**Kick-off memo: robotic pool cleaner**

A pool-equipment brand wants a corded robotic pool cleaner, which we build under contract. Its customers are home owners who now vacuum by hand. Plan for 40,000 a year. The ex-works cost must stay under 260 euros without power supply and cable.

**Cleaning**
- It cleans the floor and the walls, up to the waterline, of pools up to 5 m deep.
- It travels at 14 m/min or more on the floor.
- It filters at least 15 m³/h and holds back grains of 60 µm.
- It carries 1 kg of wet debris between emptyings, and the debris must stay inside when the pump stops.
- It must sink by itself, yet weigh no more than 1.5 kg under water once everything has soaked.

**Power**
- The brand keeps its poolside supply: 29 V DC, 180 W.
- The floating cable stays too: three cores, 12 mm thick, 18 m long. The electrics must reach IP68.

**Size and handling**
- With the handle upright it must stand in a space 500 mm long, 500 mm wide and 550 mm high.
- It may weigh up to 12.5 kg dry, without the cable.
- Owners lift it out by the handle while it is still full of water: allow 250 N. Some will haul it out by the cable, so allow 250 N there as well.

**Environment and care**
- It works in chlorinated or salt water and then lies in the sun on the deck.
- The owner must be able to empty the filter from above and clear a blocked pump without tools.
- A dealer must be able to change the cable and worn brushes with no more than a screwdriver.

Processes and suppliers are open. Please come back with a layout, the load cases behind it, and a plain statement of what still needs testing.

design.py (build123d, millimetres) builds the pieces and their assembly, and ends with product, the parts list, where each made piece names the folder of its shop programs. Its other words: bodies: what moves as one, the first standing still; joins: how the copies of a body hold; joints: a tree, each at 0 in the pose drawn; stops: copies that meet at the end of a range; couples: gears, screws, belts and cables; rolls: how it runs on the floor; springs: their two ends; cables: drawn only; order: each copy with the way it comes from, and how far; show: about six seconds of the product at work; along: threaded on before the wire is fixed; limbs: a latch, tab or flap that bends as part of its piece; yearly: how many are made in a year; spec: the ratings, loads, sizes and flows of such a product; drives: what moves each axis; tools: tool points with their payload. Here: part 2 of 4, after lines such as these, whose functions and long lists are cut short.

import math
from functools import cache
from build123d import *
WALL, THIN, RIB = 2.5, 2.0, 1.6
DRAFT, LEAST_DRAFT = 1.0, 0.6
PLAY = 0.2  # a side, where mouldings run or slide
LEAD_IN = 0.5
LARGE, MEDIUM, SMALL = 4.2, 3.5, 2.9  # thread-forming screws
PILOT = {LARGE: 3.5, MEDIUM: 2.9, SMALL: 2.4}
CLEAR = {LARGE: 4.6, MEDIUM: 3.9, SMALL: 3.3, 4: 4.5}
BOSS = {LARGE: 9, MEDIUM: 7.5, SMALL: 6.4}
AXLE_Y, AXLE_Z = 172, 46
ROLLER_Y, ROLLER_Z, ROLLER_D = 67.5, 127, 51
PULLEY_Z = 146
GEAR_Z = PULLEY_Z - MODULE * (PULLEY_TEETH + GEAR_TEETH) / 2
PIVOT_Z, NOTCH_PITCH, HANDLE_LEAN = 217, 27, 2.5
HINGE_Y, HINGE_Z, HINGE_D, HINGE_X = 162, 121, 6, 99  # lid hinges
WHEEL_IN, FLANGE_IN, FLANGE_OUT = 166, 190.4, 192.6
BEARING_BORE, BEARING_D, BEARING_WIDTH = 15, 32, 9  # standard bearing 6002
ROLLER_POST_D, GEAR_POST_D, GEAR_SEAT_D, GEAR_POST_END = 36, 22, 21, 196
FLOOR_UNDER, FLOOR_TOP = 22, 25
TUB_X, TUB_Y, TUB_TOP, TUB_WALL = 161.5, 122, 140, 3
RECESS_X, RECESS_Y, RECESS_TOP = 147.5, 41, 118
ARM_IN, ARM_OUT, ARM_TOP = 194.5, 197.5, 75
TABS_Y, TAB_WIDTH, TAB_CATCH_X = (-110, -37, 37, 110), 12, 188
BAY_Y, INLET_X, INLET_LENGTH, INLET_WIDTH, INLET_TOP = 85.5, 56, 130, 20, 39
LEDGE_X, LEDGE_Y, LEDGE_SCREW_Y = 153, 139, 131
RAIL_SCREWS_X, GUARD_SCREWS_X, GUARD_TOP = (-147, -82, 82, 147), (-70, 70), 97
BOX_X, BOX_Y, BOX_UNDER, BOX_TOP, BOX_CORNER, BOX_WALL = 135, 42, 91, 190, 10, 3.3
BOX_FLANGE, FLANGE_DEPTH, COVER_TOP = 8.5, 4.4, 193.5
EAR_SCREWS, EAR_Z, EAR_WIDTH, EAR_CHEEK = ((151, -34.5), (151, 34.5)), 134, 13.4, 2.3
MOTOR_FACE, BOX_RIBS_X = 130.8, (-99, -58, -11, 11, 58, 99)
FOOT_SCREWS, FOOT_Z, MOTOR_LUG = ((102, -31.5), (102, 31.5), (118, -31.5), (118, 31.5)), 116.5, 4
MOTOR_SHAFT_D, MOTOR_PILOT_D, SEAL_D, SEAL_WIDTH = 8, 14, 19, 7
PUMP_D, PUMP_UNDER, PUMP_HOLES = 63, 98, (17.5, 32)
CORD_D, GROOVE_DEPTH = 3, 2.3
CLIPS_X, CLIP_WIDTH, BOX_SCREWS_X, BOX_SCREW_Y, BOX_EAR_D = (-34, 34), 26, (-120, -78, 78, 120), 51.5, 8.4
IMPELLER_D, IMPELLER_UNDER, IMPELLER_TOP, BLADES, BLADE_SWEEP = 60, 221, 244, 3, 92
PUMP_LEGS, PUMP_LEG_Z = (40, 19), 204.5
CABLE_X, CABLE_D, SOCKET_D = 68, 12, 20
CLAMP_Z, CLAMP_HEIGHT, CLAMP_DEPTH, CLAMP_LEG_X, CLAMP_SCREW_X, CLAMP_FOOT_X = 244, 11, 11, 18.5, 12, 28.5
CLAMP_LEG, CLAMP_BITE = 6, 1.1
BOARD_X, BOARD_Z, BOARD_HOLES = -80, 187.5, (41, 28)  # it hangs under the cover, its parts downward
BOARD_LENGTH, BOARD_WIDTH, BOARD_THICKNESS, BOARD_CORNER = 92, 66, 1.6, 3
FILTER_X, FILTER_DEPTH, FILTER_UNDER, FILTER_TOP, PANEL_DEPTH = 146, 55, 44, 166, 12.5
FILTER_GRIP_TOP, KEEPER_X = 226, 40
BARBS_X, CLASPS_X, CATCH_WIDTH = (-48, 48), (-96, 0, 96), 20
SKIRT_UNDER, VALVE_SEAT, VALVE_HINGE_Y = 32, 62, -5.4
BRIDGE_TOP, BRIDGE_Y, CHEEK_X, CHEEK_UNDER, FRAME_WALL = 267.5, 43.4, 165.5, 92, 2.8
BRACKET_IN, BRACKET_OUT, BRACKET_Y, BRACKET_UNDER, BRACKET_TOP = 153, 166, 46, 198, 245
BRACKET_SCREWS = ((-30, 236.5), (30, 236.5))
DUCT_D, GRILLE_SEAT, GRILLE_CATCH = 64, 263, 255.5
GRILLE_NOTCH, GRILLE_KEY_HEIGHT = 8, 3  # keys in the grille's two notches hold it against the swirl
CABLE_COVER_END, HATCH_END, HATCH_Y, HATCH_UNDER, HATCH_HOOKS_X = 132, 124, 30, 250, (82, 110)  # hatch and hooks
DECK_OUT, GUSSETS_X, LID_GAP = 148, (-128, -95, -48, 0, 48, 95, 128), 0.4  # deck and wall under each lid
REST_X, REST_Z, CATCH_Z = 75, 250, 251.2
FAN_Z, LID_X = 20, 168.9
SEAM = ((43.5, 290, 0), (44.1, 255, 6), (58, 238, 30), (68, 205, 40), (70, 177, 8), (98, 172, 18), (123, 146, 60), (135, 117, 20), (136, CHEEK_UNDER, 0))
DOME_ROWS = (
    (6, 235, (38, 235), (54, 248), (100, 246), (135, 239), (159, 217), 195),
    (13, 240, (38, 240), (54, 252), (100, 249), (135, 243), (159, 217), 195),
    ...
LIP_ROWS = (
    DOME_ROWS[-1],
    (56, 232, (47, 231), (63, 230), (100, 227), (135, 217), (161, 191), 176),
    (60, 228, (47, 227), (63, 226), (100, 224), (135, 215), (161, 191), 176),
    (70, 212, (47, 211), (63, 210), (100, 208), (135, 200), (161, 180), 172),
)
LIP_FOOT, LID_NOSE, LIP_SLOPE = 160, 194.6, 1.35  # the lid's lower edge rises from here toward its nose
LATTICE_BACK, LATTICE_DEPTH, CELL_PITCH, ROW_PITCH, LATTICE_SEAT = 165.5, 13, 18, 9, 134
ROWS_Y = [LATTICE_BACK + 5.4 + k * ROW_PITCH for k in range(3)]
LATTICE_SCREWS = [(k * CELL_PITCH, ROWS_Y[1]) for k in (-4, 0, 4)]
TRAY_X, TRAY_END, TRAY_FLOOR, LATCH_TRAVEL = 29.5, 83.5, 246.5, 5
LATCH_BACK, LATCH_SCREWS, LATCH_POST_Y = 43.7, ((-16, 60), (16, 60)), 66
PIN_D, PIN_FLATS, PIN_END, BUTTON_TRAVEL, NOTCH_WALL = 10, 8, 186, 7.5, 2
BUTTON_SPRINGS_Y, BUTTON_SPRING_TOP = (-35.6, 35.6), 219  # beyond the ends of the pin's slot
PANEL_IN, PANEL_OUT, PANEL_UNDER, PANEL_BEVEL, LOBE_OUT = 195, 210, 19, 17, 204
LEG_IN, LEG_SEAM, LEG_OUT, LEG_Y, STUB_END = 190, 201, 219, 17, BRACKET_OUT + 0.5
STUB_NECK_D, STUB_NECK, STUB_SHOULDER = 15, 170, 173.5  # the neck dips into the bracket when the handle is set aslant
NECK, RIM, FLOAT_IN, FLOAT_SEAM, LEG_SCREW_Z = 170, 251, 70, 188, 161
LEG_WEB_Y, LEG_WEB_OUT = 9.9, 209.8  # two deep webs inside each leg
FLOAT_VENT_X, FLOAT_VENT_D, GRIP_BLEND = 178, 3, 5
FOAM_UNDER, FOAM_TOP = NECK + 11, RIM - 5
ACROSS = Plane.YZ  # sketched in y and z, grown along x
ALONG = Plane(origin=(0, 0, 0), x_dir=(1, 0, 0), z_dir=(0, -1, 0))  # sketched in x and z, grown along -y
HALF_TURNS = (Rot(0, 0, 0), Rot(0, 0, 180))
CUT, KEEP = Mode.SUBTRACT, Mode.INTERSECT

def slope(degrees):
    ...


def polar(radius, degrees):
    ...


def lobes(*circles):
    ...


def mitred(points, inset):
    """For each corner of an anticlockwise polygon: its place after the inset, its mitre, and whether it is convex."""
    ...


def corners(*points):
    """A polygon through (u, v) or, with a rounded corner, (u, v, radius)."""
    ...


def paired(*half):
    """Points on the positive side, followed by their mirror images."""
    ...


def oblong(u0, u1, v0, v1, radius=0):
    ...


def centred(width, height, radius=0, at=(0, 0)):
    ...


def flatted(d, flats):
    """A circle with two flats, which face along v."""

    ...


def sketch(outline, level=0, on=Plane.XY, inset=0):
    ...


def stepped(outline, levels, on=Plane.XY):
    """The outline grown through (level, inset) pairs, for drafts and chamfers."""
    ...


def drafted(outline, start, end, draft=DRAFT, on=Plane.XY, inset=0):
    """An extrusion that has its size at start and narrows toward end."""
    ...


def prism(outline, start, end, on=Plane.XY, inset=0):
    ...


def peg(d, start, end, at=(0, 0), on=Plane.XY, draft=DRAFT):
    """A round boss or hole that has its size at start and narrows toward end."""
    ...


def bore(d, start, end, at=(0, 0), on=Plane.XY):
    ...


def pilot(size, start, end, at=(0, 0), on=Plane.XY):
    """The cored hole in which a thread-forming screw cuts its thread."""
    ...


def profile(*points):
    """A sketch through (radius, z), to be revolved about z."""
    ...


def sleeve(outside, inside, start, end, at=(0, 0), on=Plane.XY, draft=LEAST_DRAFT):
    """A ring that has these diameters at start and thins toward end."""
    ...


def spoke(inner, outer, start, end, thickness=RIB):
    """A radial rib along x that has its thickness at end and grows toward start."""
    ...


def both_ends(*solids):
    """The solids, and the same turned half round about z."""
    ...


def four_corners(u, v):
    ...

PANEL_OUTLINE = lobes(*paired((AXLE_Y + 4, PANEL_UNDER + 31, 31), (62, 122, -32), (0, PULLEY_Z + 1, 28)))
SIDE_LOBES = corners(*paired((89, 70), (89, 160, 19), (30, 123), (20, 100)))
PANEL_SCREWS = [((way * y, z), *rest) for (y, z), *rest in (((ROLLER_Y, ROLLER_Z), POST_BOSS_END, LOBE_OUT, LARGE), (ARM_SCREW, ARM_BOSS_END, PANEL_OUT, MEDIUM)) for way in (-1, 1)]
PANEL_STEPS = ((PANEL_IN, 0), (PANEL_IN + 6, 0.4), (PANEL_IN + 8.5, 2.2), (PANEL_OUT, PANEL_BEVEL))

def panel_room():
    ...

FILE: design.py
def tab_windows():
    """Openings through which the hooks of the tabs are formed."""
    return [drafted(centred(TAB_WIDTH + 0.4, 3.2, at=(y, FLOOR_TOP - 1.4)), TAB_CATCH_X - PLAY, PANEL_OUT, -LEAST_DRAFT) for y in TABS_Y]


def nose_cuts():
    """Each nose is cut back underneath, clear of the wheel's flange."""
    return [drafted(oblong(way * 146, way * 182, 10, 27), PANEL_IN - 1, PANEL_OUT, -DRAFT) for way in (-1, 1)]


@cache
def make_side_panel():
    inside = stepped(PANEL_OUTLINE, ((PANEL_IN, 1), (PANEL_IN + 6, 1.4), (PANEL_IN + 7.5, 2.8), (PANEL_OUT - 1, PANEL_BEVEL)))
    under = FLOOR_TOP + 0.3
    hook = corners((TAB_CATCH_X - 5, under + 0.9), (TAB_CATCH_X - 5, under + 1.6), (PANEL_IN + 9.4, under + 2.2), (PANEL_IN + 9.4, under - 1.2), (TAB_CATCH_X - 1, under - 1.1))
    tab_plane = Plane(origin=(0, 0, 0), x_dir=(0, 0, 1), z_dir=(-1, 0, 0))
    with BuildPart() as panel:
        add(stepped(PANEL_OUTLINE, PANEL_STEPS))
        add(stepped(SIDE_LOBES, ((PANEL_IN, 0), (LOBE_OUT - 2, 0.3), (LOBE_OUT, 2.4))))
        add(panel_room(), mode=CUT)
        # Ribs, the sockets that keep the brush journals in their notches and the gear washer on its post, and the spigot of the pulley's bearing
        ribs = [drafted(oblong(y - RIB / 2, y + RIB / 2, 10, 120), PANEL_OUT, PANEL_IN + 0.5, LEAST_DRAFT) for y in (-96, -54, 54, 96)]
        ribs += [drafted(oblong(-RIB / 2, RIB / 2, *span), PANEL_OUT, PANEL_IN + 0.5, LEAST_DRAFT) for span in ((GEAR_Z + 12, PULLEY_Z - 8), (PULLEY_Z + 8, PULLEY_Z + 30))]
        ribs += [drafted(oblong(-112, 112, 44, 44 + RIB), PANEL_OUT, PANEL_IN + 4, LEAST_DRAFT)]
        for at in ((-AXLE_Y, AXLE_Z), (AXLE_Y, AXLE_Z)):
            ribs += [sleeve(28.8, 24.6, PANEL_OUT, ARM_OUT + 0.5, at), sleeve(17, 13.4, PANEL_OUT, ARM_OUT + WALL + 0.8, at)]
        add([rib & inside for rib in ribs])
        add(sleeve(GEAR_SEAT_D + 4.6, GEAR_SEAT_D + 0.4, PANEL_OUT - 1.5, FLANGE_OUT + 1.6, (0, GEAR_Z)))
        seat, inner = (BEARING_BORE - 0.15) / 2, FLANGE_OUT - BEARING_WIDTH
        spigot = profile((5.8, inner), (seat - LEAD_IN, inner), (seat, inner + 1), (seat, FLANGE_OUT), (9, FLANGE_OUT), (9.2, PANEL_OUT - 1.5), (5.5, PANEL_OUT - 1.5))
        add(Pos(0, PULLEY_Z) * Solid.revolve(spigot, 360, Axis.Z))
        add([peg(13.6, face - 1, seat_x, at, draft=LEAST_DRAFT) for at, seat_x, face, _ in PANEL_SCREWS])
        add([peg(9.4, face, seat_x + WALL, at, draft=LEAST_DRAFT) for at, seat_x, face, _ in PANEL_SCREWS], mode=CUT)
        add([bore(CLEAR[size], seat_x, face, at) for at, seat_x, face, size in PANEL_SCREWS], mode=CUT)
        add([prism(hook, -y - TAB_WIDTH / 2, -y + TAB_WIDTH / 2, tab_plane) & drafted(centred(TAB_WIDTH, 60, at=(y, under)), PANEL_IN + 10, 170, LEAST_DRAFT) for y in TABS_Y])
        add(tab_windows() + nose_cuts(), mode=CUT)
    return panel.part


SHROUD_UNDER = 103
SHROUD_OUTLINE = lobes(*paired((ROLLER_Y + 26, SHROUD_UNDER - 18, 8), (ROLLER_Y, ROLLER_Z, 34), (42.5, 164, -4), (0, PULLEY_Z, 41)))
SHROUD_IN, SHROUD_OUT = CHEEK_X + 0.3, 201


def shroud_body(wall=0):
    body = drafted(SHROUD_OUTLINE, SHROUD_IN - wall, SHROUD_OUT - wall, LEAST_DRAFT, inset=wall)
    return body.fillet(5 - wall, body.edges().group_by(Axis.Z)[-1])


def panel_seat(wall=0):
    """The hollow in the shroud that the side panel's lobes lie in."""
    return drafted(PANEL_OUTLINE, PANEL_IN - wall, PANEL_OUT, -DRAFT, inset=-0.3 - wall).fuse(drafted(SIDE_LOBES, PANEL_IN - wall, PANEL_OUT, -DRAFT, inset=-0.3 - wall)).clean()


@cache
def shroud_room():
    return shroud_body(THIN).cut(panel_seat(THIN))


@cache
def make_roller_shroud():
    foot = ROLLER_Y + 32.5
    with BuildPart() as shroud:
        add(shroud_body())
        add([drafted(oblong(way * foot, way * (foot + 9), SHROUD_UNDER - 1, SHROUD_UNDER + WALL, 0.5), SHROUD_IN, SHROUD_OUT - 6, LEAST_DRAFT) for way in (-1, 1)])
        add([shroud_room(), panel_seat()], mode=CUT)
        add(drafted(oblong(-150, 150, SHROUD_UNDER, 220), SHROUD_IN, PANEL_OUT, LEAST_DRAFT), mode=KEEP)
        add([bore(14, 190, PANEL_IN, (way * ROLLER_Y, ROLLER_Z)) for way in (-1, 1)] + [bore(18.6, 190, PANEL_IN, (0, PULLEY_Z))], mode=CUT)
    return shroud.part


# Top frame

ARCH = corners(*paired((CHEEK_X + 0.2, CHEEK_UNDER - 20), (CHEEK_X - 1.35, 219, 25), (135, 257.5, 12), (102, BRIDGE_TOP, 120)))
FRAME_SIDE = corners(*paired(*((y - LID_GAP, z - 0.25, r) for y, z, r in SEAM[:-1]), (SEAM[-1][0] - 1.2, CHEEK_UNDER)))
SCALLOPS = corners(*paired((ROLLER_Y + 32, CHEEK_UNDER - 5), (ROLLER_Y + 31, ROLLER_Z + 31, 29), (36, ROLLER_Z + 31, 2), (22, PULLEY_Z + 35, 28)))
GUARD_NECK, CABLE_SEAT_UNDER = flatted(22, 18), BRIDGE_TOP - THIN - WALL
RAIL_IN, EAR_KNEE, CHEEK_END = TUB_Y - 2, (DECK_OUT - 1, TUB_TOP), SEAM[-1][0] - 1.2


@cache
def frame_room():
    shoulder = drafted(centred(2 * BRACKET_IN, 2 * (BRACKET_Y - FRAME_WALL)), 225, BRACKET_TOP - FRAME_WALL, LEAST_DRAFT)
    behind = drafted(oblong(BRACKET_IN - FRAME_WALL, 180, -BRACKET_Y - FRAME_WALL, BRACKET_Y + FRAME_WALL, 2), BRACKET_UNDER - FRAME_WALL, 260, -LEAST_DRAFT)
    return prism(ARCH, -200, 200, ALONG, FRAME_WALL).fuse(shoulder).cut(*both_ends(behind))


def bracket_niche():
    return drafted(oblong(-BRACKET_Y, BRACKET_Y, BRACKET_UNDER - 0.1, 280, 8), BRACKET_IN, 175, -DRAFT, ACROSS)


def cable_cover_plan(gap=0):
    return drafted(oblong(CABLE_X, CABLE_COVER_END, -60, 60), 250, 280, -DRAFT, inset=gap)


def cable_cover_recess():
    return cable_cover_plan().cut(prism(ARCH, -70, 70, ALONG, THIN))


def guard_hole():
    return Pos(CABLE_X, 0) * prism(GUARD_NECK, 255, 270, inset=-0.1)


def hatch():
    """The opening under the cable cover, through which the plug passes."""
    return drafted(oblong(CABLE_X, HATCH_END, -HATCH_Y, HATCH_Y, 3), HATCH_UNDER - 1, BRIDGE_TOP + 1, LEAST_DRAFT)


def frame_scoops():
    """The finger hollows in front of the lid latches."""
    hollow = stepped(oblong(-46, 46, 24, 70, 12), ((BRIDGE_TOP + 1, 0), (CATCH_Z + WALL, 9)))
    return both_ends(hollow.cut(peg(DUCT_D + 6.4, CATCH_Z, BRIDGE_TOP + 2, draft=3)))


def grille_keys():
    half, top = GRILLE_NOTCH / 2 - PLAY, GRILLE_SEAT + GRILLE_KEY_HEIGHT
    return both_ends(stepped(oblong(DUCT_D / 2 - 2, DUCT_D / 2 + 1, -half, half), ((GRILLE_SEAT, 0), (top - LEAD_IN, 0.05), (top, LEAD_IN))))


def latch_gap():
    return drafted(oblong(-TRAY_X - 3, TRAY_X + 3, BRIDGE_Y, 70), REST_Z - 5, BRIDGE_TOP, -DRAFT)


def frame_holes():
    """In each cheek: the slot of the handle's pin, the bracket's screw holes and two drain holes."""
    slot = centred(2 * NOTCH_PITCH + PIN_D + 2 * PLAY, PIN_D + 2 * PLAY, PIN_D / 2 + 0.1, (0, PIVOT_Z))
    return [drafted(slot, BRACKET_IN - 4, BRACKET_IN, -LEAST_DRAFT, ACROSS), *(bore(CLEAR[SMALL], BRACKET_IN - 4, BRACKET_IN, at, ACROSS) for at in BRACKET_SCREWS),
            *(drafted(centred(4, 5, at=(y, 190)), CHEEK_X - 5, CHEEK_X + 10, -DRAFT, ACROSS) for y in (-22, 22))]


def frame_deck():
    """Deck, cheeks and gusseted wall that the lid closes onto, so that the pump draws through the filters and not through the lattice."""
    deck = prism(oblong(-CHEEK_X + 0.8, CHEEK_X - 0.8, RAIL_IN, DECK_OUT - 1), TUB_TOP, TUB_TOP + FRAME_WALL)
    wall = drafted(oblong(-CHEEK_X + 2, CHEEK_X - 2, DECK_OUT - 3.4, DECK_OUT), TUB_TOP, 215, LEAST_DRAFT)
    web = prism(corners((RAIL_IN + 1, TUB_TOP + 1), (DECK_OUT - 1.5, TUB_TOP + 1), (DECK_OUT - 1.5, 190), (RAIL_IN + 1, TUB_TOP + 7)), -CHEEK_X, CHEEK_X, ACROSS)
    gussets = [web & drafted(centred(2.2, 60, at=(x, DECK_OUT)), TUB_TOP, 192, LEAST_DRAFT) for x in GUSSETS_X]
    cheeks = prism(corners((RAIL_IN, CHEEK_UNDER), (CHEEK_END, CHEEK_UNDER), (CHEEK_END + 0.6, TUB_TOP + 1), (RAIL_IN, TUB_TOP + 1)), -200, 200, ACROSS)
    cheeks = cheeks.cut(prism(ARCH, -200, 200, ALONG, FRAME_WALL)).solids()
    return deck.fuse(wall, *gussets, *cheeks) & prism(ARCH, -200, 200, ALONG, 0.85) & lid_skin(WALL + LID_GAP)


@cache
def make_top_frame():
    inside = prism(ARCH, -200, 200, ALONG, 1)
    ear_parting = Plane(origin=(0, HINGE_Y, HINGE_Z), x_dir=(1, 0, 0), z_dir=(0, EAR_KNEE[1] - HINGE_Z, HINGE_Y - EAR_KNEE[0]))
    skirt = drafted(oblong(-170, 170, BRIDGE_Y - WALL, 60), REST_Z - WALL, 280, -DRAFT).cut(prism(centred(72, 200), 240, CATCH_Z))
    with BuildPart() as frame:
        extrude(sketch(ARCH, on=ALONG), 150, both=True)
        add(drafted(centred(2 * BRACKET_IN + 2, 2 * BRACKET_Y - 0.2), 225, BRACKET_TOP))
        add([frame_room(), *both_ends(bracket_niche())], mode=CUT)
        add([s & inside for s in both_ends(skirt, stepped(oblong(-46, 46, 24, 70, 12), ((BRIDGE_TOP + 1, -3), (CATCH_Z, 7.5))))])
        add(drafted(oblong(CABLE_X - 3, CABLE_COVER_END + 3, -60, 60), 280, 250).cut(prism(ARCH, -70, 70, ALONG, THIN + WALL)) & inside)
        add(prism(FRAME_SIDE, -200, 200, ACROSS), mode=KEEP)
        add([prism(SCALLOPS, -200, 200, ACROSS), cable_cover_recess()], mode=CUT)

        # Outlet duct with the grille's ledge and keys; the hole beside it lets air out
        add(peg(DUCT_D + 5.6, BRIDGE_TOP - 1, IMPELLER_TOP + 3))
        add([*frame_scoops(), *both_ends(latch_gap())], mode=CUT)
        revolve(profile((0, IMPELLER_TOP), (DUCT_D / 2 + 0.2, IMPELLER_TOP), (DUCT_D / 2, GRILLE_CATCH), (DUCT_D / 2 - 2, GRILLE_CATCH), (DUCT_D / 2 - 2.1, GRILLE_SEAT),
                        (DUCT_D / 2, GRILLE_SEAT), (DUCT_D / 2 + 0.2, BRIDGE_TOP + 1), (0, BRIDGE_TOP + 1)), Axis.Z, mode=CUT)
        add(grille_keys())
        add([bore(6, 260, 270, (-58, 0)), peg(13, BRIDGE_TOP, BRIDGE_TOP - 1.2, (-58, 0), draft=60)], mode=CUT)
        rim = drafted(oblong(CABLE_X + 6, HATCH_END - 6, HATCH_Y - 1, HATCH_Y + THIN), HATCH_UNDER, BRIDGE_TOP, -DRAFT) & prism(ARCH, -70, 70, ALONG, THIN + 1)
        add([rim, rim.mirror(Plane.XZ)])
        add([guard_hole(), hatch()], mode=CUT)

        # Decks, hinge ears and the rests of the lids
        deck = frame_deck()
        add([deck, deck.mirror(Plane.XZ)])
        ends = [drafted(oblong(-CHEEK_X + 2, CHEEK_X - 2, RAIL_IN, RAIL_IN + WALL), TUB_TOP + 1, TUB_TOP + 9)]
        for way in (-1, 1):
            face = way * (HINGE_X - 1.5)
            ends += [prism(lobes((HINGE_Y, HINGE_Z, 5), (*EAR_KNEE, 7)), face - way * 5, face + way, ACROSS)
                     & stepped(centred(4.4, 70, at=(face - way * 2.2, 0)), ((-8, 0.2), (0, 0), (8, 0.2)), ear_parting),
                     bore(HINGE_D, face - way, face + way * 6, (HINGE_Y, HINGE_Z), ACROSS),
                     prism(oblong(way * REST_X - 6, way * REST_X + 6, BRIDGE_Y - 1.5, BRIDGE_Y + 7, 1), REST_Z - WALL, REST_Z)]
        add(both_ends(*ends))
        add(both_ends(*(bore(CLEAR[MEDIUM], TUB_TOP, TUB_TOP + FRAME_WALL, (x, LEDGE_SCREW_Y)) for x in RAIL_SCREWS_X)), mode=CUT)
        add(both_ends(*frame_holes()), mode=CUT)
    return frame.part


@cache
def make_cable_cover():
    """Lifts off from outside, against the slopes of its four hooks, to let the plug through; its notch closes round the bend guard."""
    y = HATCH_Y - 0.3
    hook = corners((y - 1.6, BRIDGE_TOP), (y, BRIDGE_TOP), (y, HATCH_UNDER + PLAY), (y + 0.9, HATCH_UNDER - 0.8), (y + 0.9, HATCH_UNDER - 1.3), (y - 0.4, HATCH_UNDER - 4), (y - 1.3, HATCH_UNDER - 4))
    hooks = [prism(hook, x - 5, x + 5, ACROSS) & drafted(centred(8, 80, at=(x, 0)), BRIDGE_TOP, HATCH_UNDER - 5, LEAST_DRAFT) & prism(ARCH, -70, 70, ALONG, 1) for x in HATCH_HOOKS_X]
    with BuildPart() as cover:
        extrude(sketch(ARCH, on=ALONG), BRIDGE_Y - 0.3, both=True)
        add(prism(ARCH, -70, 70, ALONG, THIN), mode=CUT)
        add(cable_cover_plan(0.3), mode=KEEP)
        add(hooks + [h.mirror(Plane.XZ) for h in hooks])
        add(guard_hole(), mode=CUT)
    return cover.part


GRILLE_BARB = GRILLE_CATCH - 0.8 / slope(40)


def grille_notches(start=GRILLE_CATCH):
    r = DUCT_D / 2 - 2 - PLAY
    return both_ends(drafted(oblong(r, r + 3, -GRILLE_NOTCH / 2, GRILLE_NOTCH / 2), start, GRILLE_SEAT + 10, -LEAST_DRAFT))


@cache
def make_outlet_grille():
    """The backs of its hooks slope at 40 degrees, so that it pulls out by hand to clear the impeller."""
    top, r, barb = BRIDGE_TOP + 3, DUCT_D / 2 - 2 - PLAY, GRILLE_BARB
    hook = corners((r - 1.4, GRILLE_SEAT + 1), (r, GRILLE_SEAT + 1), (r, GRILLE_CATCH), (r + 0.8, barb), (r + 0.8, barb - 0.5), (r - 0.3, barb - 3), (r - 1.1, barb - 3))
    with BuildPart() as grille:
        add([sleeve(d, d - 4.2, GRILLE_SEAT, top - drop, draft=DRAFT) for d, drop in ((47, 0.4), (31, 0), (13, 0))])
        add(sleeve(DUCT_D - 2 * PLAY, DUCT_D - 7.4, GRILLE_SEAT, top - 1.2, draft=DRAFT))
        add(bore(11, top - THIN, top))
        with PolarLocations(0, 8, 22.5):
            add(spoke(5.5, DUCT_D / 2 - 2, GRILLE_SEAT, top - 1.5))
        add(both_ends(prism(hook, -3, 3, ALONG)))
        add(grille_notches(), mode=CUT)
    return grille.part


BUTTON_Y, BUTTON_FACE = 16, BRACKET_IN + 5
BUTTON_FLOOR, BRACKET_GUIDE = BRACKET_UNDER + WALL, BUTTON_FACE + WALL + PLAY
BRACKET_SLOT = centred(2 * NOTCH_PITCH + 18, 17, 7, (0, PIVOT_Z + 0.5))


def bracket_outline(corner=10):
    return corners(*paired((BRACKET_Y - 0.5, BRACKET_UNDER, corner), (BRACKET_Y - 1, BRACKET_TOP, 5)))


def bracket_room():
    """Its lower corners are tighter than the outside's, which leaves the springs a flat seat."""
    return drafted(bracket_outline(8), BRACKET_IN, BRACKET_OUT - WALL, inset=WALL)


def button_notch():
    return drafted(oblong(-BUTTON_Y - 0.3, BUTTON_Y + 0.3, BRACKET_TOP - 5, BRACKET_TOP + 1), BRACKET_OUT - WALL, BRACKET_IN, -DRAFT)


@cache
def make_pivot_bracket():
    slot, guide = BRACKET_SLOT, BRACKET_GUIDE
    peep = centred(22, 4, 1, (0, 236))
    recesses = [oblong(way * 20, way * 40, 230, 240.5, 1.5) for way in (-1, 1)]
    with BuildPart() as bracket:
        add(drafted(bracket_outline(), BRACKET_IN, BRACKET_OUT))
        fillet(bracket.edges().group_by(Axis.Z)[-1], 2)
        add([bracket_room(), button_notch()], mode=CUT)
        add([drafted(o, BRACKET_OUT - 1, guide, inset=-RIB) for o in (slot, *recesses)])
        add([peg(BOSS[SMALL] + 0.4, guide + 1, BRACKET_IN, at) for at in BRACKET_SCREWS])
        add([drafted(o, BRACKET_OUT, guide + THIN) for o in recesses], mode=CUT)
        add([drafted(centred(1.4, 12, at=(way * (30 + 3.5 * k), 235.2)), guide + 1, BRACKET_OUT) for way in (-1, 1) for k in range(-2, 3)])
        add([drafted(slot, BRACKET_OUT, guide), drafted(peep, BRACKET_OUT, BRACKET_OUT - WALL)], mode=CUT)
        add([pilot(SMALL, BRACKET_IN, guide + 0.6, at) for at in BRACKET_SCREWS], mode=CUT)
    return bracket.part


BUTTON_SHOULDER = BRACKET_SCREWS[0][1] - BOSS[SMALL] / 2 - 0.2


@cache
def make_handle_latch():
    # Springs lift one of its three notches round the handle's pin, until their upright walls stand past the pin's middle.
    side, top, r = BRACKET_Y - 3.8, BRACKET_TOP + 4.5, PIN_D / 2 + PLAY
    back, under = BRACKET_IN + PLAY, BUTTON_FLOOR + BUTTON_TRAVEL + 0.15
    plate = corners(*paired((side, under, 5.5), (side, BUTTON_SHOULDER, 1), (BUTTON_Y, BUTTON_SHOULDER, 1), (BUTTON_Y, top, 1)))
    with BuildPart() as latch:
        extrude(sketch(plate, BUTTON_FACE), WALL)
        thumb = [oblong(-BUTTON_Y, BUTTON_Y, top - WALL, top), *(centred(RIB, 1.4, 0.5, (4.5 * k, top)) for k in range(-2, 3))]
        add([stepped(outline, ((back, 0.1), (BUTTON_FACE, 0), (BRACKET_OUT - WALL - PLAY, 0.1))) for outline in thumb])
        with BuildSketch(Plane.XY.offset(BUTTON_FACE)):
            add(sketch(oblong(-NOTCH_PITCH - r, NOTCH_PITCH + r, PIVOT_Z + NOTCH_WALL, PIVOT_Z + r + BUTTON_TRAVEL)))
            with Locations(*((k * NOTCH_PITCH, PIVOT_Z + NOTCH_WALL) for k in (-1, 0, 1))):
                SlotCenterToCenter(2 * NOTCH_WALL, 2 * r, rotation=90)
        extrude(amount=WALL, mode=CUT)
        # A flange stiffens the bar under the notches, and two hoods take the springs
        add(drafted(oblong(*BUTTON_SPRINGS_Y, under + 0.15, PIVOT_Z - r - 0.15), BUTTON_FACE, back))
        add([drafted(oblong(y - 3.3, y + 3.3, under + 0.7, BUTTON_SPRING_TOP + THIN, 0.5), BUTTON_FACE, back, LEAST_DRAFT) for y in BUTTON_SPRINGS_Y])
        add([drafted(oblong(y - 2.15, y + 2.15, BUTTON_FLOOR, BUTTON_SPRING_TOP), BUTTON_FACE, back, -LEAST_DRAFT) for y in BUTTON_SPRINGS_Y], mode=CUT)
    return latch.part


CHEEK_BACK = Plane(origin=(0, BRACKET_UNDER - FRAME_WALL, BRACKET_IN - FRAME_WALL), x_dir=(1, 0, 0), z_dir=(0, slope(LEAST_DRAFT), 1))
SLOT_COVER_FACE = BRACKET_IN - 5.3


@cache
def make_slot_cover():
    # Closes the handle's slot from inside, over the head of the pin, against the pump's suction
    cup, floor = centred(2 * NOTCH_PITCH + 19, 18.5, 8, (0, PIVOT_Z)), PIN_HEAD - WALL - 4.2
    with BuildPart() as cover:
        add(drafted(oblong(-41, 41, PIVOT_Z - 13, BRACKET_SCREWS[0][1] + 4.5, 4), BRACKET_IN - 2, SLOT_COVER_FACE))
        add(drafted(cup, SLOT_COVER_FACE + 1, floor - THIN, inset=-THIN))
        add([drafted(cup, BRACKET_IN - 2, floor), *(bore(CLEAR[SMALL], SLOT_COVER_FACE, BRACKET_IN, at) for at in BRACKET_SCREWS)], mode=CUT)
        split(bisect_by=CHEEK_BACK, keep=Keep.BOTTOM)
    return cover.part


# Lids


def lid_section(row, inset):
    """One row of the lid's skin as a closed wire with blended corners."""
    angle, middle, *marks, flank = row
    rise = math.cos(math.radians(angle))
    side = lambda r: (LID_X - (FAN_Z + r * rise - CHEEK_UNDER) * slope(LEAST_DRAFT), r)
    points = paired(side(60), side(flank), *marks[::-1], (0, middle))
    blends = (0, 9, 9, 7, 16, 4, 4, 17, 4, 4, 16, 7, 9, 9, 0)
    spots = [place for place, _, _ in mitred(list(points), inset)]
    plane = Plane(origin=(0, 0, FAN_Z), x_dir=(1, 0, 0), z_dir=(0, -rise, math.sin(math.radians(angle))))
    edges, last = [], spots[0]
    for before, here, after, blend in zip(spots, spots[1:], spots[2:], blends[1:]):
        enter, leave = (here + (other - here).normalized() * min(blend, 0.45 * (other - here).length) for other in (before, after))
        edges += [Edge.make_line(last, enter), Edge.make_bezier(enter, here, leave)]
        last = leave
    return plane * Wire(edges + [Edge.make_line(last, spots[-1]), Edge.make_line(spots[-1], spots[0])])


def lip_skin(inset):
    return Solid.make_loft([lid_section(row, inset) for row in LIP_ROWS], ruled=True)


@cache
def lid_skin(inset=0):
    return Solid.make_loft([lid_section(row, inset) for row in DOME_ROWS]).fuse(lip_skin(inset))


def lip_z(y):
    return CHEEK_UNDER + (y - LIP_FOOT) * LIP_SLOPE


LID_SIDE = corners(*SEAM[:-1], (*SEAM[-1][:2], 4), (LIP_FOOT, CHEEK_UNDER, 24), (LID_NOSE, lip_z(LID_NOSE)), (LID_NOSE - 2, SEAM[0][1]))


def latch_pocket():
    return drafted(oblong(-TRAY_X, TRAY_X, 30, TRAY_END, 4), TRAY_FLOOR, 280, -DRAFT)


@cache
def make_lid():
    # Inside are the knuckles, the rests, and two ribs that keep the filter down on its inlet
    under, r = TRAY_FLOOR - WALL, HINGE_D / 2 + PLAY
    knuckle = corners((HINGE_Y - 7, HINGE_Z + r), (HINGE_Y + r, HINGE_Z + r, r - 0.1), (HINGE_Y + r, HINGE_Z - r),
                      (HINGE_Y + 5.2, HINGE_Z - r), (200, lip_z(200) + LATTICE_DEPTH + 2), (200, 210), (HINGE_Y - 8.5, 210))
    inner = []
    for way in (-1, 1):
        x = way * HINGE_X
        inner += [prism(knuckle, x - 3, x + 3, ACROSS) & drafted(centred(THIN, 100, at=(x, HINGE_Y)), HINGE_Z - 5, 215, -0.5),
                  drafted(centred(RIB, 10, at=(way * REST_X, BRIDGE_Y + 6.5)), REST_Z, 275, -LEAST_DRAFT),
                  drafted(centred(1.2, 14, at=(way * KEEPER_X, BAY_Y)), FILTER_GRIP_TOP + 0.4, 275, -LEAST_DRAFT)]
    for x, y in LATTICE_SCREWS:
        inner += [sleeve(BOSS[MEDIUM] + 0.7, PILOT[MEDIUM] - 0.7, LATTICE_SEAT + 33, LATTICE_SEAT, (x, y)), drafted(oblong(x - RIB / 2, x + RIB / 2, y + 2, 205), 147, 180, -LEAST_DRAFT)]
    with BuildPart() as lid:
        add(lid_skin())
        add(lid_skin(WALL), mode=CUT)
        add([feature & lid_skin(WALL / 2) for feature in inner])
        # Tray of the latch, with its spring post and the slots that limit its travel
        add(stepped(oblong(-TRAY_X, TRAY_X, 30, TRAY_END, 4), ((under, -WALL), (251.5, -WALL - 0.3), (255.5, -WALL))))
        add(latch_pocket(), mode=CUT)
        add(drafted(oblong(-2.5, 2.5, LATCH_POST_Y, LATCH_POST_Y + WALL), TRAY_FLOOR - 1, TRAY_FLOOR + 6))
        width = BOSS[SMALL] + 2 * PLAY
        add([prism(centred(width, BOSS[SMALL] + LATCH_TRAVEL, 3.1, (x, y + LATCH_TRAVEL / 2)), under - 1, TRAY_FLOOR) for x, y in LATCH_SCREWS], mode=CUT)
        add(prism(LID_SIDE, -200, 200, ACROSS), mode=KEEP)
    return lid.part


def above_lip(rise):
    """All that lies more than rise above the plane of the lid's lower edge."""
    return prism(corners((130, lip_z(130) + rise), (240, lip_z(240) + rise), (240, 260), (130, 260)), -220, 220, ACROSS)


LUG_UNDER, LUG_END = lip_z(LATTICE_BACK) + 7, HINGE_Y - 7.5


def cell(x, y):
    return centred(CELL_PITCH - RIB, ROW_PITCH - RIB, 2.5, (x, y))


@cache
def lattice_cells():
    """The openings, cut off where they reach the lid's curved nose."""
    field = lip_skin(WALL + 1.5) & above_lip(-1).cut(above_lip(LATTICE_DEPTH))
    cells = [drafted(cell(x, y), lip_z(y) - 7, lip_z(y) + LATTICE_DEPTH + 7, LEAST_DRAFT)
             for y in ROWS_Y for x in range(-8 * CELL_PITCH, 9 * CELL_PITCH, CELL_PITCH) if (x, y) not in LATTICE_SCREWS]
    return [opening for opening in (Compound(cells) & field).solids() if opening.volume > 200]


@cache
def make_lid_lattice():
    # Fills the lid's open underside, and its two lugs close the knuckles round their pins
    r = HINGE_D / 2 + PLAY
    eye = prism(corners((HINGE_Y - r, HINGE_Z - r - 0.1, r - 0.2), (170, HINGE_Z - r - 0.1), (170, 130), (HINGE_Y - r - 0.1, 130)), -120, 120, ACROSS)
    with BuildPart() as lattice:
        add(above_lip(0).cut(above_lip(LATTICE_DEPTH)) & drafted(oblong(-158, 158, LATTICE_BACK, 220), 95, 170, LEAST_DRAFT))
        add(lip_skin(WALL + 0.3), mode=KEEP)
        lugs = [drafted(oblong(x - 1.4, x + 1.4, LUG_END, LATTICE_BACK + 1.2), LUG_UNDER, HINGE_Z + r - 0.3, LEAST_DRAFT).cut(eye) for x in (-HINGE_X, HINGE_X)]
        add(lugs + [drafted(centred(CELL_PITCH + 1, ROW_PITCH + 1, at=at), LATTICE_SEAT - 10, LATTICE_SEAT) & above_lip(1) for at in LATTICE_SCREWS])
        holes = list(lattice_cells())
        for at in LATTICE_SCREWS:
            holes += [drafted(centred(CELL_PITCH - RIB, ROW_PITCH - 0.4, at=at), LATTICE_SEAT, 160, -LEAST_DRAFT),
                      drafted(cell(*at), 110, LATTICE_SEAT - WALL, LEAST_DRAFT), bore(CLEAR[MEDIUM], LATTICE_SEAT - WALL, LATTICE_SEAT, at)]
        add(holes, mode=CUT)
    return lattice.part


LATCH_UNDER, LATCH_TOP, LATCH_TIP = TRAY_FLOOR + PLAY, 256, BRIDGE_Y - 3.4
NOSE_TOP = CATCH_Z - 1  # low enough to spring under the bridge while the latch is tipped up in its play


@cache
def make_lid_latch():
    # A thumb slide whose nose lies under the bridge, and is pushed back by its slope as the lid shuts
    plan = oblong(-TRAY_X + 0.3, TRAY_X - 0.3, LATCH_BACK, TRAY_END - LATCH_TRAVEL - 0.3, 4)
    nose = corners((LATCH_BACK + 1.5, LATCH_UNDER), (LATCH_TIP + 4, LATCH_UNDER), (LATCH_TIP, NOSE_TOP - 0.5), (LATCH_TIP + 0.05, NOSE_TOP), (LATCH_BACK + 1.5, NOSE_TOP))
    with BuildPart() as latch:
        add(stepped(plan, ((LATCH_UNDER, 0), (LATCH_TOP - 1, 0.2), (LATCH_TOP, 1.2))))
        add(drafted(plan, LATCH_UNDER, LATCH_TOP - THIN, inset=THIN), mode=CUT)
        add([prism(nose, x - 1.5, x + 1.5, ACROSS) for x in (-12, -6, 0, 6, 12)])
        add([drafted(oblong(-22, 22, y, y + THIN, 0.9), LATCH_TOP - 1, LATCH_TOP + rise, 5) for y, rise in ((58, 0.8), (63, 1.2), (68, 2.5))])
        add([drafted(oblong(x - RIB / 2, x + RIB / 2, LATCH_BACK + 1, LATCH_POST_Y + 2), LATCH_TOP - 1, LATCH_UNDER + 0.5) for x in (-3.7, 3.7)])
        add([peg(BOSS[SMALL], TRAY_FLOOR - WALL - PLAY, LATCH_TOP - 1, at, draft=-LEAST_DRAFT) for at in LATCH_SCREWS])
        add([pilot(SMALL, TRAY_FLOOR - WALL - PLAY, LATCH_TOP - THIN, at) for at in LATCH_SCREWS], mode=CUT)
    return latch.part


# Handle

FLOAT_HALF = ((LEG_Y, NECK + 0.8), (70, RIM - 23, 22), (48, RIM + 5, 6), (0, RIM + 9, 200))
HOUSING = corners((0, NECK), *paired(*FLOAT_HALF))
GRIP = corners((0, NECK + 2), *paired((18, NECK + 2.8, 10), (20, NECK + 34, 12), (0, NECK + 35.5)))
END_NOTCH = corners(*paired((25, RIM - 22, 5), (41, RIM - 10, 8), (42, RIM + 15)))
FLOAT_GAP = WALL + 0.3


def housing(inset, start, end):
    """The float's section, which grows toward the leg for its draft."""
    return stepped(HOUSING, [(x, inset + (LEG_SEAM - x) * slope(LEAST_DRAFT)) for x in (start, end)], ACROSS)


def crowned_end(inset):
    return prism(corners((FLOAT_IN, 0), (FLOAT_IN + 2.5, 80), (260, 80), (260, -80), (FLOAT_IN + 2.5, -80)), 0, 300, inset=inset)


def leg(inset):
    """The inner half of a leg, with its sweep up into the float's housing."""
    front = corners((LEG_SEAM + 20, -LEG_Y - 5), (LEG_IN, -LEG_Y - 5), (LEG_IN, NECK - 1, 33), (140, NECK + 1.5), (140, NECK + 14), (LEG_SEAM + 20, NECK + 14))
    y = LEG_Y + 0.5 - inset
    body = stepped(front, [(-y, inset + 2.6), (-y + 2.4, inset + 0.4), (0, inset), (y - 2.4, inset + 0.4), (y, inset + 2.6)], ALONG)
    side = corners((0, -LEG_Y - 0.3), *paired((LEG_Y, -LEG_Y, 10), (LEG_Y, NECK + 12)))
    return body & stepped(side, [(x, inset + (LEG_SEAM - x) * slope(LEAST_DRAFT)) for x in (135, LEG_SEAM + 10)], ACROSS)


def above_rim():
    return prism(corners(*paired((0, RIM + 1.2), (90, RIM - 1.2), (90, 300))), -260, 260, ACROSS)

@cache
def handle_room():
    """What is hollow in one half of the handle, open at the leg's outer side."""
    grip = drafted(GRIP, FLOAT_IN + 8, 0, LEAST_DRAFT, ACROSS, WALL - 0.2)
    notch = drafted(END_NOTCH, FLOAT_IN - 3, FLOAT_IN + 8, -DRAFT, ACROSS)
    stub = peg(17, LEG_IN + 5, STUB_SHOULDER + 1.5, on=ACROSS)
    return (housing(WALL, FLOAT_IN, LEG_SEAM + 10) & crowned_end(WALL)).fuse(leg(WALL), grip, notch, stub, pin_socket()).clean()


def pin_socket():
    return prism(flatted(PIN_D - 0.2, PIN_FLATS + 0.1), STUB_END, STUB_SHOULDER + WALL, ACROSS)


@cache
def make_handle():
    stub = profile((0, STUB_END), (STUB_NECK_D / 2, STUB_END), (STUB_NECK_D / 2, STUB_NECK), (11, STUB_SHOULDER), (11, LEG_IN + 2), (0, LEG_IN + 2))
    with BuildPart() as handle:
        add(housing(0, FLOAT_IN, LEG_SEAM + 5) & crowned_end(0))
        add([leg(0), ACROSS * Solid.revolve(stub, 360, Axis.Z), prism(GRIP, 0, FLOAT_IN + 2, ACROSS)])
        blend = stepped(GRIP, [(FLOAT_IN + 1 - GRIP_BLEND + x, y - GRIP_BLEND + 0.1) for x, y in (polar(GRIP_BLEND, 90 - 20 * k) for k in range(5))], ACROSS)
        add(blend & housing(0.3, FLOAT_IN - 10, FLOAT_IN + 2))
        add([handle_room(), above_rim()], mode=CUT)
        add(peg(BOSS[LARGE], LEG_SEAM, 170, (0, LEG_SCREW_Z), ACROSS, -LEAST_DRAFT) & leg(1))
        add([drafted(centred(2 * LEG_Y - 2, RIB, at=(0, z)), LEG_IN + 1.5, LEG_SEAM - 1, on=ACROSS) & leg(1) for z in (40, 80, 120)])
        add(pilot(LARGE, LEG_SEAM, LEG_SEAM - 16, (0, LEG_SCREW_Z), ACROSS), mode=CUT)
        split(bisect_by=Plane.YZ.offset(LEG_SEAM), keep=Keep.BOTTOM)
        add([drafted(oblong(y - 1, y + 1, -10, NECK - 2), LEG_WEB_OUT, 150, -LEAST_DRAFT, ACROSS) & leg(1) for y in (-LEG_WEB_Y, LEG_WEB_Y)])
        mirror(about=Plane.YZ)
    return handle.part


LEG_SCREWS = ((0, PIN_END, LEG_OUT - 6), (LEG_SCREW_Z, LEG_SEAM, LEG_OUT))
LEG_COVER = corners(*paired((LEG_Y, -LEG_Y, 10), (LEG_Y, NECK + 0.8, 3), *FLOAT_HALF[1:]))


def leg_cover_body(wall):
    levels = ((LEG_SEAM, 0), (LEG_SEAM + 9, 0.3), (LEG_OUT, 6)) if not wall else ((LEG_SEAM - 5, wall - 0.1), (LEG_SEAM + 8.3, wall + 0.1), (LEG_OUT - wall, wall + 4.7))
    step = corners((-40, LEG_OUT - 6 - wall), (70 + wall / 2, LEG_OUT - 6 - wall), (80 + wall / 2, LEG_OUT + 0.5 - wall), (80 + wall / 2, 230), (-40, 230))
    return stepped(LEG_COVER, levels).cut(prism(step, -30, 30, ACROSS))


def cap_body(inset):
    """The float's outer end, which the leg cover closes round."""
    levels = ((FLOAT_SEAM, 0.15), (LEG_SEAM + 8.3, 0.4), (LEG_OUT - 0.5, 6.4), (LEG_OUT + 1.5, 11))
    drop = max(inset - FLOAT_GAP, 0)
    return stepped(HOUSING, [(x - drop * (k > 1) - 0.4 * drop * (k == 1), inset + more - 0.6 * drop * (k == 3)) for k, (x, more) in enumerate(levels)])


def cap_window():
    """Blunts the edge where the float's cap comes through the leg cover."""
    return drafted(HOUSING, LEG_OUT - 3, LEG_OUT + 0.5, inset=8.5)


@cache
def make_leg_cover():
    rim = Plane.XY * (ACROSS.location.inverse() * above_rim())
    with BuildPart() as cover:
        add(leg_cover_body(0))
        add([leg_cover_body(WALL), cap_body(WALL), cap_window(), rim], mode=CUT)
        for z, seat, face in LEG_SCREWS:
            add(peg(13.6, face - 1, seat, (0, z), draft=LEAST_DRAFT))
            add([peg(9.2, face, seat + WALL, (0, z), draft=LEAST_DRAFT), bore(CLEAR[LARGE], seat, face, (0, z))], mode=CUT)
    return cover.part


def dimple(start, end, wall=0):
    """The finger hollow at each end of a float's top."""
    hollow = corners(*paired((9, RIM - 2, 5), (21, RIM + 14)))
    return drafted(hollow, start, end + math.copysign(wall, end - start), 4, inset=-wall)


def float_body(inset):
    """The float's shell from its closed inner end to the cap; the pad at that end shows in the housing's notch."""
    wall = inset - FLOAT_GAP
    end = FLOAT_IN + 5 + wall
    shell = ACROSS.location.inverse() * housing(inset, end, FLOAT_SEAM + 5 * bool(wall))
    pad = drafted(END_NOTCH, end + 1, FLOAT_IN + wall, inset=0.4 + wall) & ACROSS.location.inverse() * housing(inset, FLOAT_IN - 5, end + 2)
    return shell.fuse(pad).clean().cut(dimple(FLOAT_IN - 1, FLOAT_IN + 27, wall))


def float_vents():
    """Water enters below and air leaves on top, so that only the foam lifts."""
    return [bore(FLOAT_VENT_D, -start, -end, (0, FLOAT_VENT_X), ALONG) for start, end in ((RIM, RIM + 40), (NECK + 8, NECK - 30))]


@cache
def make_float_shell():
    with BuildPart() as shell:
        add(float_body(FLOAT_GAP))
        add([float_body(FLOAT_GAP + THIN), *float_vents()], mode=CUT)
    return shell.part


def cap_room():
    return cap_body(FLOAT_GAP + THIN).cut(dimple(LEG_OUT + 3, LEG_OUT - 22, THIN))


@cache
def make_float_cap():
    with BuildPart() as cap:
        add(cap_body(FLOAT_GAP).cut(dimple(LEG_OUT + 3, LEG_OUT - 22)))
        add(cap_room(), mode=CUT)
    return cap.part


@cache
def make_float_core():
    # Closed-cell foam that lines up shell and cap
    inset, end = FLOAT_GAP + THIN + 0.1, FLOAT_IN + 5 + THIN + 0.1
    with BuildPart() as core:
        add(ACROSS.location.inverse() * housing(inset, end, FLOAT_SEAM))
        add(stepped(HOUSING, ((FLOAT_SEAM, inset + 0.15), (LEG_SEAM + 7.5, inset + 0.45), (LEG_SEAM + 9, inset + 1.7))))
        add(stepped(oblong(-80, 80, FOAM_UNDER, FOAM_TOP), [(x, abs(x - FLOAT_SEAM) * slope(LEAST_DRAFT)) for x in (FLOAT_IN, FLOAT_SEAM, LEG_OUT)]), mode=KEEP)
    return core.part


PIN_HEAD = BRACKET_IN - 3.5


@cache
def make_pivot_pin():
    r = PIN_D / 2
    with BuildPart() as pin:
        revolve(profile((0, PIN_HEAD - WALL), (7.5, PIN_HEAD - WALL), (8, PIN_HEAD - 1), (8, PIN_HEAD), (r, PIN_HEAD), (r - 0.2, STUB_END), (0, STUB_END)), Axis.Z)
        add(stepped(flatted(PIN_D - 0.4, PIN_FLATS), ((STUB_END, 0), (PIN_END - 1, 0.25), (PIN_END, 0.6))))
        add([pilot(LARGE, PIN_END, PIN_END - 15), peg(4.6, PIN_HEAD - WALL, PIN_END - 17)], mode=CUT)
    return pin.part


# Motor unit

BOX_PLAN = centred(2 * BOX_X, 2 * BOX_Y, BOX_CORNER)
BOX_FLOOR = BOX_UNDER + BOX_WALL
GASKET_INSET = -2.6
SEAL_FLOOR = MOTOR_FACE + WALL
BOX_SCREWS = [(x, way * BOX_SCREW_Y) for x in BOX_SCREWS_X for way in (-1, 1)]
CLAMP_FEET = [(way * CLAMP_FOOT_X, -CLAMP_DEPTH / 2) for way in (-1, 1)]
BOARD_SCREWS = [(BOARD_X + x, y) for x, y in four_corners(*BOARD_HOLES)]


@cache
def box_room():
    return drafted(BOX_PLAN, BOX_TOP, BOX_FLOOR, LEAST_DRAFT, inset=BOX_WALL)


def box_ear(x, y):
    """A lug on two deep gussets, which straddle the chassis's boss and so line the motors up with the drive shafts."""
    end, top = x + 5.5, EAR_Z + 3
    side = prism(corners((BOX_X - 15, top), (end, top), (end, EAR_Z - 4), (BOX_X + 8, RECESS_TOP + 5), (BOX_X - 15, BOX_FLOOR + 2)), -60, 60, ALONG)
    cheeks = [side & drafted(oblong(BOX_X - 16, end, v - EAR_CHEEK / 2, v + EAR_CHEEK / 2), top, BOX_UNDER, 0.5) for v in (y + way * (EAR_WIDTH - EAR_CHEEK) / 2 for way in (-1, 1))]
    return [drafted(oblong(BOX_X - 15, end, y - EAR_WIDTH / 2, y + EAR_WIDTH / 2), top, EAR_Z, 0.5), *cheeks]


@cache
def make_motor_box():
    """Only the two shafts pass its walls: the gearmotors' feet are screwed down into blind bosses."""
    ears = [solid for at in EAR_SCREWS for solid in box_ear(*at)]
    rib = prism(corners((BOX_Y - 2, BOX_TOP - 1), (BOX_Y + 5, BOX_TOP - 1), (BOX_Y + 1, BOX_FLOOR + 8), (BOX_Y - 2, BOX_FLOOR + 4)), -BOX_X, BOX_X, ACROSS)
    ribs = [rib & drafted(centred(3, 200, at=(x, 0)), BOX_TOP, BOX_UNDER, 0.5) for x in BOX_RIBS_X]
    feet = [peg(BOSS[MEDIUM] + 0.7, BOX_FLOOR - 1, FOOT_Z, at, draft=LEAST_DRAFT) for at in FOOT_SCREWS]
    feet += [drafted(oblong(x - 1, x + 1, y, math.copysign(BOX_Y - 2, y)), BOX_FLOOR - 1, FOOT_Z - 1, LEAST_DRAFT) for x, y in FOOT_SCREWS]
    with BuildPart() as box:
        add(drafted(BOX_PLAN, BOX_TOP, BOX_UNDER, LEAST_DRAFT))
        fillet(box.edges().group_by(Axis.Z)[0], 2)
        add(drafted(BOX_PLAN, BOX_TOP, BOX_TOP - FLANGE_DEPTH, inset=-BOX_FLANGE))
        add(both_ends(*ears, *ribs, peg(SEAL_D + 6, BOX_X - 2, SEAL_FLOOR + SEAL_WIDTH + 1, (0, PULLEY_Z), ACROSS)))
        add(box_room(), mode=CUT)
        groove = prism(BOX_PLAN, BOX_TOP - GROOVE_DEPTH, BOX_TOP, inset=GASKET_INSET - 2).cut(prism(BOX_PLAN, BOX_TOP - 5, BOX_TOP + 1, inset=GASKET_INSET + 2))
        relief = prism(BOX_PLAN, BOX_TOP - GROOVE_DEPTH, BOX_TOP, inset=-BOX_FLANGE + 1.5).cut(prism(BOX_PLAN, BOX_TOP - 5, BOX_TOP + 1, inset=-BOX_FLANGE + 3))
        add([groove, relief], mode=CUT)
        add([peg(BOX_EAR_D, BOX_TOP, BOX_TOP - 11.5, at) for at in BOX_SCREWS])
        add([pilot(MEDIUM, BOX_TOP, BOX_TOP - 9.5, at) for at in BOX_SCREWS], mode=CUT)
        add(both_ends(*feet))
        holes = [*(bore(CLEAR[LARGE], EAR_Z, EAR_Z + 3, at) for at in EAR_SCREWS), *(pilot(MEDIUM, FOOT_Z, FOOT_Z - 10, at) for at in FOOT_SCREWS)]
        holes += [peg(3.6, BOX_UNDER, FOOT_Z - 10 - BOX_WALL, at, draft=LEAST_DRAFT) for at in FOOT_SCREWS]
        add(both_ends(motor_hole(), *holes), mode=CUT)
    return box.part


def motor_hole():
    return ACROSS * Pos(0, PULLEY_Z) * seal_seat(MOTOR_FACE)


def seal_seat(face):
    """The hole for a motor's pilot and, outside it, the seat of an 8 x 19 x 7 lip seal."""
    floor, hole, seat = face + WALL, MOTOR_PILOT_D / 2 + 0.1, SEAL_D / 2
    section = profile((0, face - 1), (hole, face - 1), (hole, floor), (seat, floor), (seat, floor + SEAL_WIDTH), (seat + LEAD_IN, floor + SEAL_WIDTH + 1), (0, floor + SEAL_WIDTH + 1))
    return Solid.revolve(section, 360, Axis.Z)


@cache
def make_box_gasket():
    path = BOX_PLAN(GASKET_INSET)
    with BuildPart() as gasket:
        with BuildSketch(Plane(origin=path @ 0, z_dir=path % 0)):
            Circle(CORD_D / 2)
        sweep(path=path)
    return gasket.part


COVER_BEAD = COVER_TOP + 1.5
CLIPS = [turn * place for turn in HALF_TURNS for place in (*(Pos(x, BOX_Y + BOX_FLANGE) * ACROSS.location for x in CLIPS_X), Pos(BOX_X + BOX_FLANGE, 0) * ALONG.location)]


@cache
def make_box_cover():
    rim = lambda start, end, outer, inner: drafted(BOX_PLAN, start, end, inset=outer).cut(drafted(BOX_PLAN, start, end, -DRAFT, inset=inner))
    with BuildPart() as cover:
        extrude(sketch(BOX_PLAN, BOX_TOP, inset=-BOX_FLANGE), COVER_TOP - BOX_TOP)
        add([rim(COVER_TOP, COVER_BEAD, -BOX_FLANGE, -BOX_FLANGE + THIN), rim(COVER_TOP, COVER_TOP + 4, 1, 1 + THIN), rim(BOX_TOP, BOX_TOP - 4, BOX_WALL + 0.3, BOX_WALL + 0.3 + THIN)])
        ribs = [drafted(oblong(way * 86, way * (BOX_X - 2), y - 1, y + 1), COVER_TOP, COVER_TOP + 3.5) for way in (-1, 1) for y in (-20, 0, 20)]
        ribs += [drafted(oblong(x - 1, x + 1, -BOX_Y + 2, BOX_Y - 2), COVER_TOP, COVER_TOP + 3.5) for x in (-86, -50, 50, 86)]
        fence = oblong(-7.5, -0.5, CLIP_WIDTH / 2 + PLAY, CLIP_WIDTH / 2 + PLAY + THIN)
        ribs += [place * Rot(-90, 0, 0) * Pos(0, shift) * drafted(fence, COVER_TOP, COVER_TOP + 3.5) for place in CLIPS for shift in (0, -CLIP_WIDTH - 2 * PLAY - THIN)]
        add(ribs + [peg(SEAL_D + 6, COVER_TOP, BOX_TOP + WALL + SEAL_WIDTH + 1)])
        legs = four_corners(*PUMP_LEGS) + [(CABLE_X + x, y) for x, y in CLAMP_FEET]
        add([peg(BOSS[MEDIUM] + 0.5, COVER_TOP, PUMP_LEG_Z, at) for at in legs] + [peg(BOX_EAR_D, BOX_TOP, COVER_BEAD, at) for at in BOX_SCREWS])
        add([pilot(MEDIUM, PUMP_LEG_Z, COVER_TOP - 0.5, at) for at in legs] + [bore(CLEAR[MEDIUM], BOX_TOP, COVER_BEAD, at) for at in BOX_SCREWS], mode=CUT)
        # Blind bosses, into which the pump motor and the board are screwed from the dry side
        for size, under, top, spots in ((MEDIUM, BOX_TOP, BOX_TOP + 12.5, four_corners(*PUMP_HOLES)), (SMALL, BOARD_Z, BOARD_Z + 10, BOARD_SCREWS)):
            add([peg(BOSS[size] + 0.3, COVER_TOP, top, at) for at in spots])
            if under < BOX_TOP:
                add([peg(BOSS[size], BOX_TOP, under, at) for at in spots])
            add([pilot(size, under, top - WALL, at) for at in spots], mode=CUT)
        add([seal_seat(BOX_TOP), bore(SOCKET_D + 0.3, BOX_TOP, COVER_TOP, (CABLE_X, 0))], mode=CUT)
    return cover.part


@cache
def make_box_clip():
    """Pushed over both flanges until its barb drops behind the cover's bead; x runs outward from their edge."""
    low, high = BOX_TOP - FLANGE_DEPTH, COVER_BEAD
    section = corners((-7, low - 2.2), (2.6, low - 2.6, 2), (2.6, high + 2.4, 2), (-6.5, high + 2), (-6.5, high + 0.6), (-3.2, high - 0.8), (-2.1, high - 0.8), (-2.1, high),
                      (PLAY, high), (PLAY, low), (-5.5, low), (-7, low - 0.7))
    with BuildPart() as clip:
        add(stepped(section, ((-CLIP_WIDTH / 2, 0.13), (0, 0), (CLIP_WIDTH / 2, 0.13))))
    return clip.part


HUB_D = 15


def blade_sweep(inner, outer, below, above, start=0, end=BLADE_SWEEP):
    """A solid between two copies of a blade's screw surface, that far below and above it."""
    sections = []
    for k in range(5):
        angle = start + (end - start) * k / 4
        z = IMPELLER_UNDER + 3 + (IMPELLER_TOP - IMPELLER_UNDER - 6) * angle / BLADE_SWEEP
        sections.append(Rot(0, 0, angle) * (ALONG * oblong(inner, outer, z - below, z + above)()))
    return Solid.make_loft(sections)


@cache
def make_impeller():
    with BuildPart() as impeller:
        with PolarLocations(0, BLADES):
            add(blade_sweep(HUB_D / 2 - 1.5, IMPELLER_D / 2, 1.2, 1.2))
        add([peg(HUB_D, (IMPELLER_UNDER + IMPELLER_TOP) / 2, end, draft=LEAST_DRAFT) for end in (IMPELLER_UNDER, IMPELLER_TOP)])
        add(stepped(flatted(MOTOR_SHAFT_D + 0.1, 6.6), ((IMPELLER_UNDER, -LEAD_IN), (IMPELLER_UNDER + 1, -0.17), (IMPELLER_TOP - 3, 0.03))), mode=CUT)
        add(bore(CLEAR[4], IMPELLER_TOP - 3, IMPELLER_TOP), mode=CUT)
    return impeller.part


SHROUD_RING = (IMPELLER_UNDER - 1, IMPELLER_TOP + 2.5)


@cache
def make_impeller_shroud():
    """Bars under its ring, tied by a hoop, keep fingers from the impeller, which goes in from above."""
    under, top = SHROUD_RING
    reach, foot = math.hypot(*PUMP_LEGS), COVER_TOP + 3
    with BuildPart() as shroud:
        add(peg(IMPELLER_D + 7.4, top, under, draft=LEAST_DRAFT))
        add(sleeve(IMPELLER_D + 1.6, IMPELLER_D - 3.8, foot, foot + 3))
        # Each bar's outer part is drafted for the lower half of the mould, and its inner part for the upper
        with PolarLocations(0, 32):
            add([spoke(30.5, 32, under + 1, foot + 1), spoke(28.6, 30.6, foot + 1, under + 1)])
        add(peg(IMPELLER_D + 2, under, top, draft=-LEAST_DRAFT), mode=CUT)
        for at in four_corners(*PUMP_LEGS):
            add(peg(12.6, top, PUMP_LEG_Z, at, draft=LEAST_DRAFT))
            add(Rot(0, 0, math.degrees(math.atan2(at[1], at[0]))) * spoke(IMPELLER_D / 2 + 2.5, reach - 5, top, under + 2, THIN))
            add([peg(8.6, top, PUMP_LEG_Z + WALL, at, draft=LEAST_DRAFT), bore(CLEAR[MEDIUM], PUMP_LEG_Z, top, at)], mode=CUT)
    return shroud.part


CLAMP_UNDER, CLAMP_TOP = CLAMP_Z - CLAMP_HEIGHT / 2, CLAMP_Z + CLAMP_HEIGHT / 2
CLAMP_SCREWS = [(way * CLAMP_SCREW_X, CLAMP_Z) for way in (-1, 1)]


def clamp_strap(reach):
    """Half of the cable's strain relief; three ribs bite into the jacket, so that the robot can hang on its cable."""
    r = CABLE_D / 2
    teeth = [(r - bite, CLAMP_Z + 3.5 * k + z) for k in (-1, 0, 1) for bite, z in ((0, -0.7), (CLAMP_BITE, -0.5), (CLAMP_BITE, 0), (0, 1.4))]
    waist = profile((0, CLAMP_UNDER), (r + PLAY, CLAMP_UNDER), *teeth, (r + PLAY, CLAMP_TOP), (0, CLAMP_TOP))
    strap = prism(centred(2 * reach, 2 * WALL), CLAMP_UNDER - 1, CLAMP_TOP + 1).fuse(bore(CABLE_D + 4.6, CLAMP_UNDER - 1, CLAMP_TOP + 1))
    return (strap & drafted(centred(2 * reach, CLAMP_HEIGHT, at=(0, CLAMP_Z)), 0, CLAMP_DEPTH, LEAST_DRAFT, ALONG)).cut(Solid.revolve(waist, 360, Axis.Z))


@cache
def make_cable_bridge():
    # Stands over the plug and takes the pull of the cable
    outer, toe, instep = CLAMP_LEG_X + CLAMP_LEG, CLAMP_FOOT_X + 4, PUMP_LEG_Z + CLAMP_LEG
    leg = ((CLAMP_LEG_X, PUMP_LEG_Z), (toe, PUMP_LEG_Z), (toe, instep), (outer, instep), (outer, CLAMP_TOP), (CLAMP_LEG_X, CLAMP_TOP))
    with BuildPart() as bridge:
        add(clamp_strap(CLAMP_LEG_X + 1))
        add([drafted(corners(*((way * x, z) for x, z in leg)), 0, CLAMP_DEPTH, LEAST_DRAFT, ALONG) for way in (-1, 1)])
        add([peg(BOSS[SMALL], 0, CLAMP_DEPTH + 1, at, ALONG) for at in CLAMP_SCREWS])
        add([pilot(SMALL, 0, CLAMP_DEPTH - 1, at, ALONG) for at in CLAMP_SCREWS] + [bore(CLEAR[MEDIUM], PUMP_LEG_Z, instep, at) for at in CLAMP_FEET], mode=CUT)
    return bridge.part


@cache
def make_cable_saddle():
    with BuildPart() as saddle:
        add(clamp_strap(CLAMP_SCREW_X + 4.5))
        add([bore(CLEAR[SMALL], 0, WALL, at, ALONG) for at in CLAMP_SCREWS], mode=CUT)
    return saddle.part


@cache
def make_control_board():
    with BuildPart() as board:
        with BuildSketch():
            RectangleRounded(BOARD_LENGTH, BOARD_WIDTH, BOARD_CORNER)
            with Locations(*four_corners(*BOARD_HOLES)):
                Circle(1.6, mode=CUT)
        extrude(amount=BOARD_THICKNESS)
    return board.part


# Filters, about the middle of their bay

FILTER_MIDDLE = (FILTER_UNDER + FILTER_TOP) / 2
FILTER_OUTLINE = oblong(-FILTER_X, FILTER_X, FILTER_UNDER, FILTER_TOP, 6)
PANEL_SEAT, BARB_AT = FILTER_DEPTH / 2 - PANEL_DEPTH, FILTER_DEPTH / 2 - 4
VALVE_PORT = oblong(INLET_X - 63, INLET_X + 63, VALVE_HINGE_Y + 1.6, 10.8, 2)


def filter_windows():
    """Catches for the panels' barbs, in one end wall."""
    return [prism(centred(5, CATCH_WIDTH + 2, at=(way * (BARB_AT - 2.3), FILTER_MIDDLE)), FILTER_X - WALL - 1, FILTER_X + 1, ACROSS) for way in (-1, 1)]


def long_windows(start, end):
    """The same in the floor or the roof."""
    return [prism(centred(CATCH_WIDTH + 2, 5, at=(x, way * (BARB_AT - 2.3))), start, end) for x in BARBS_X for way in (-1, 1)]
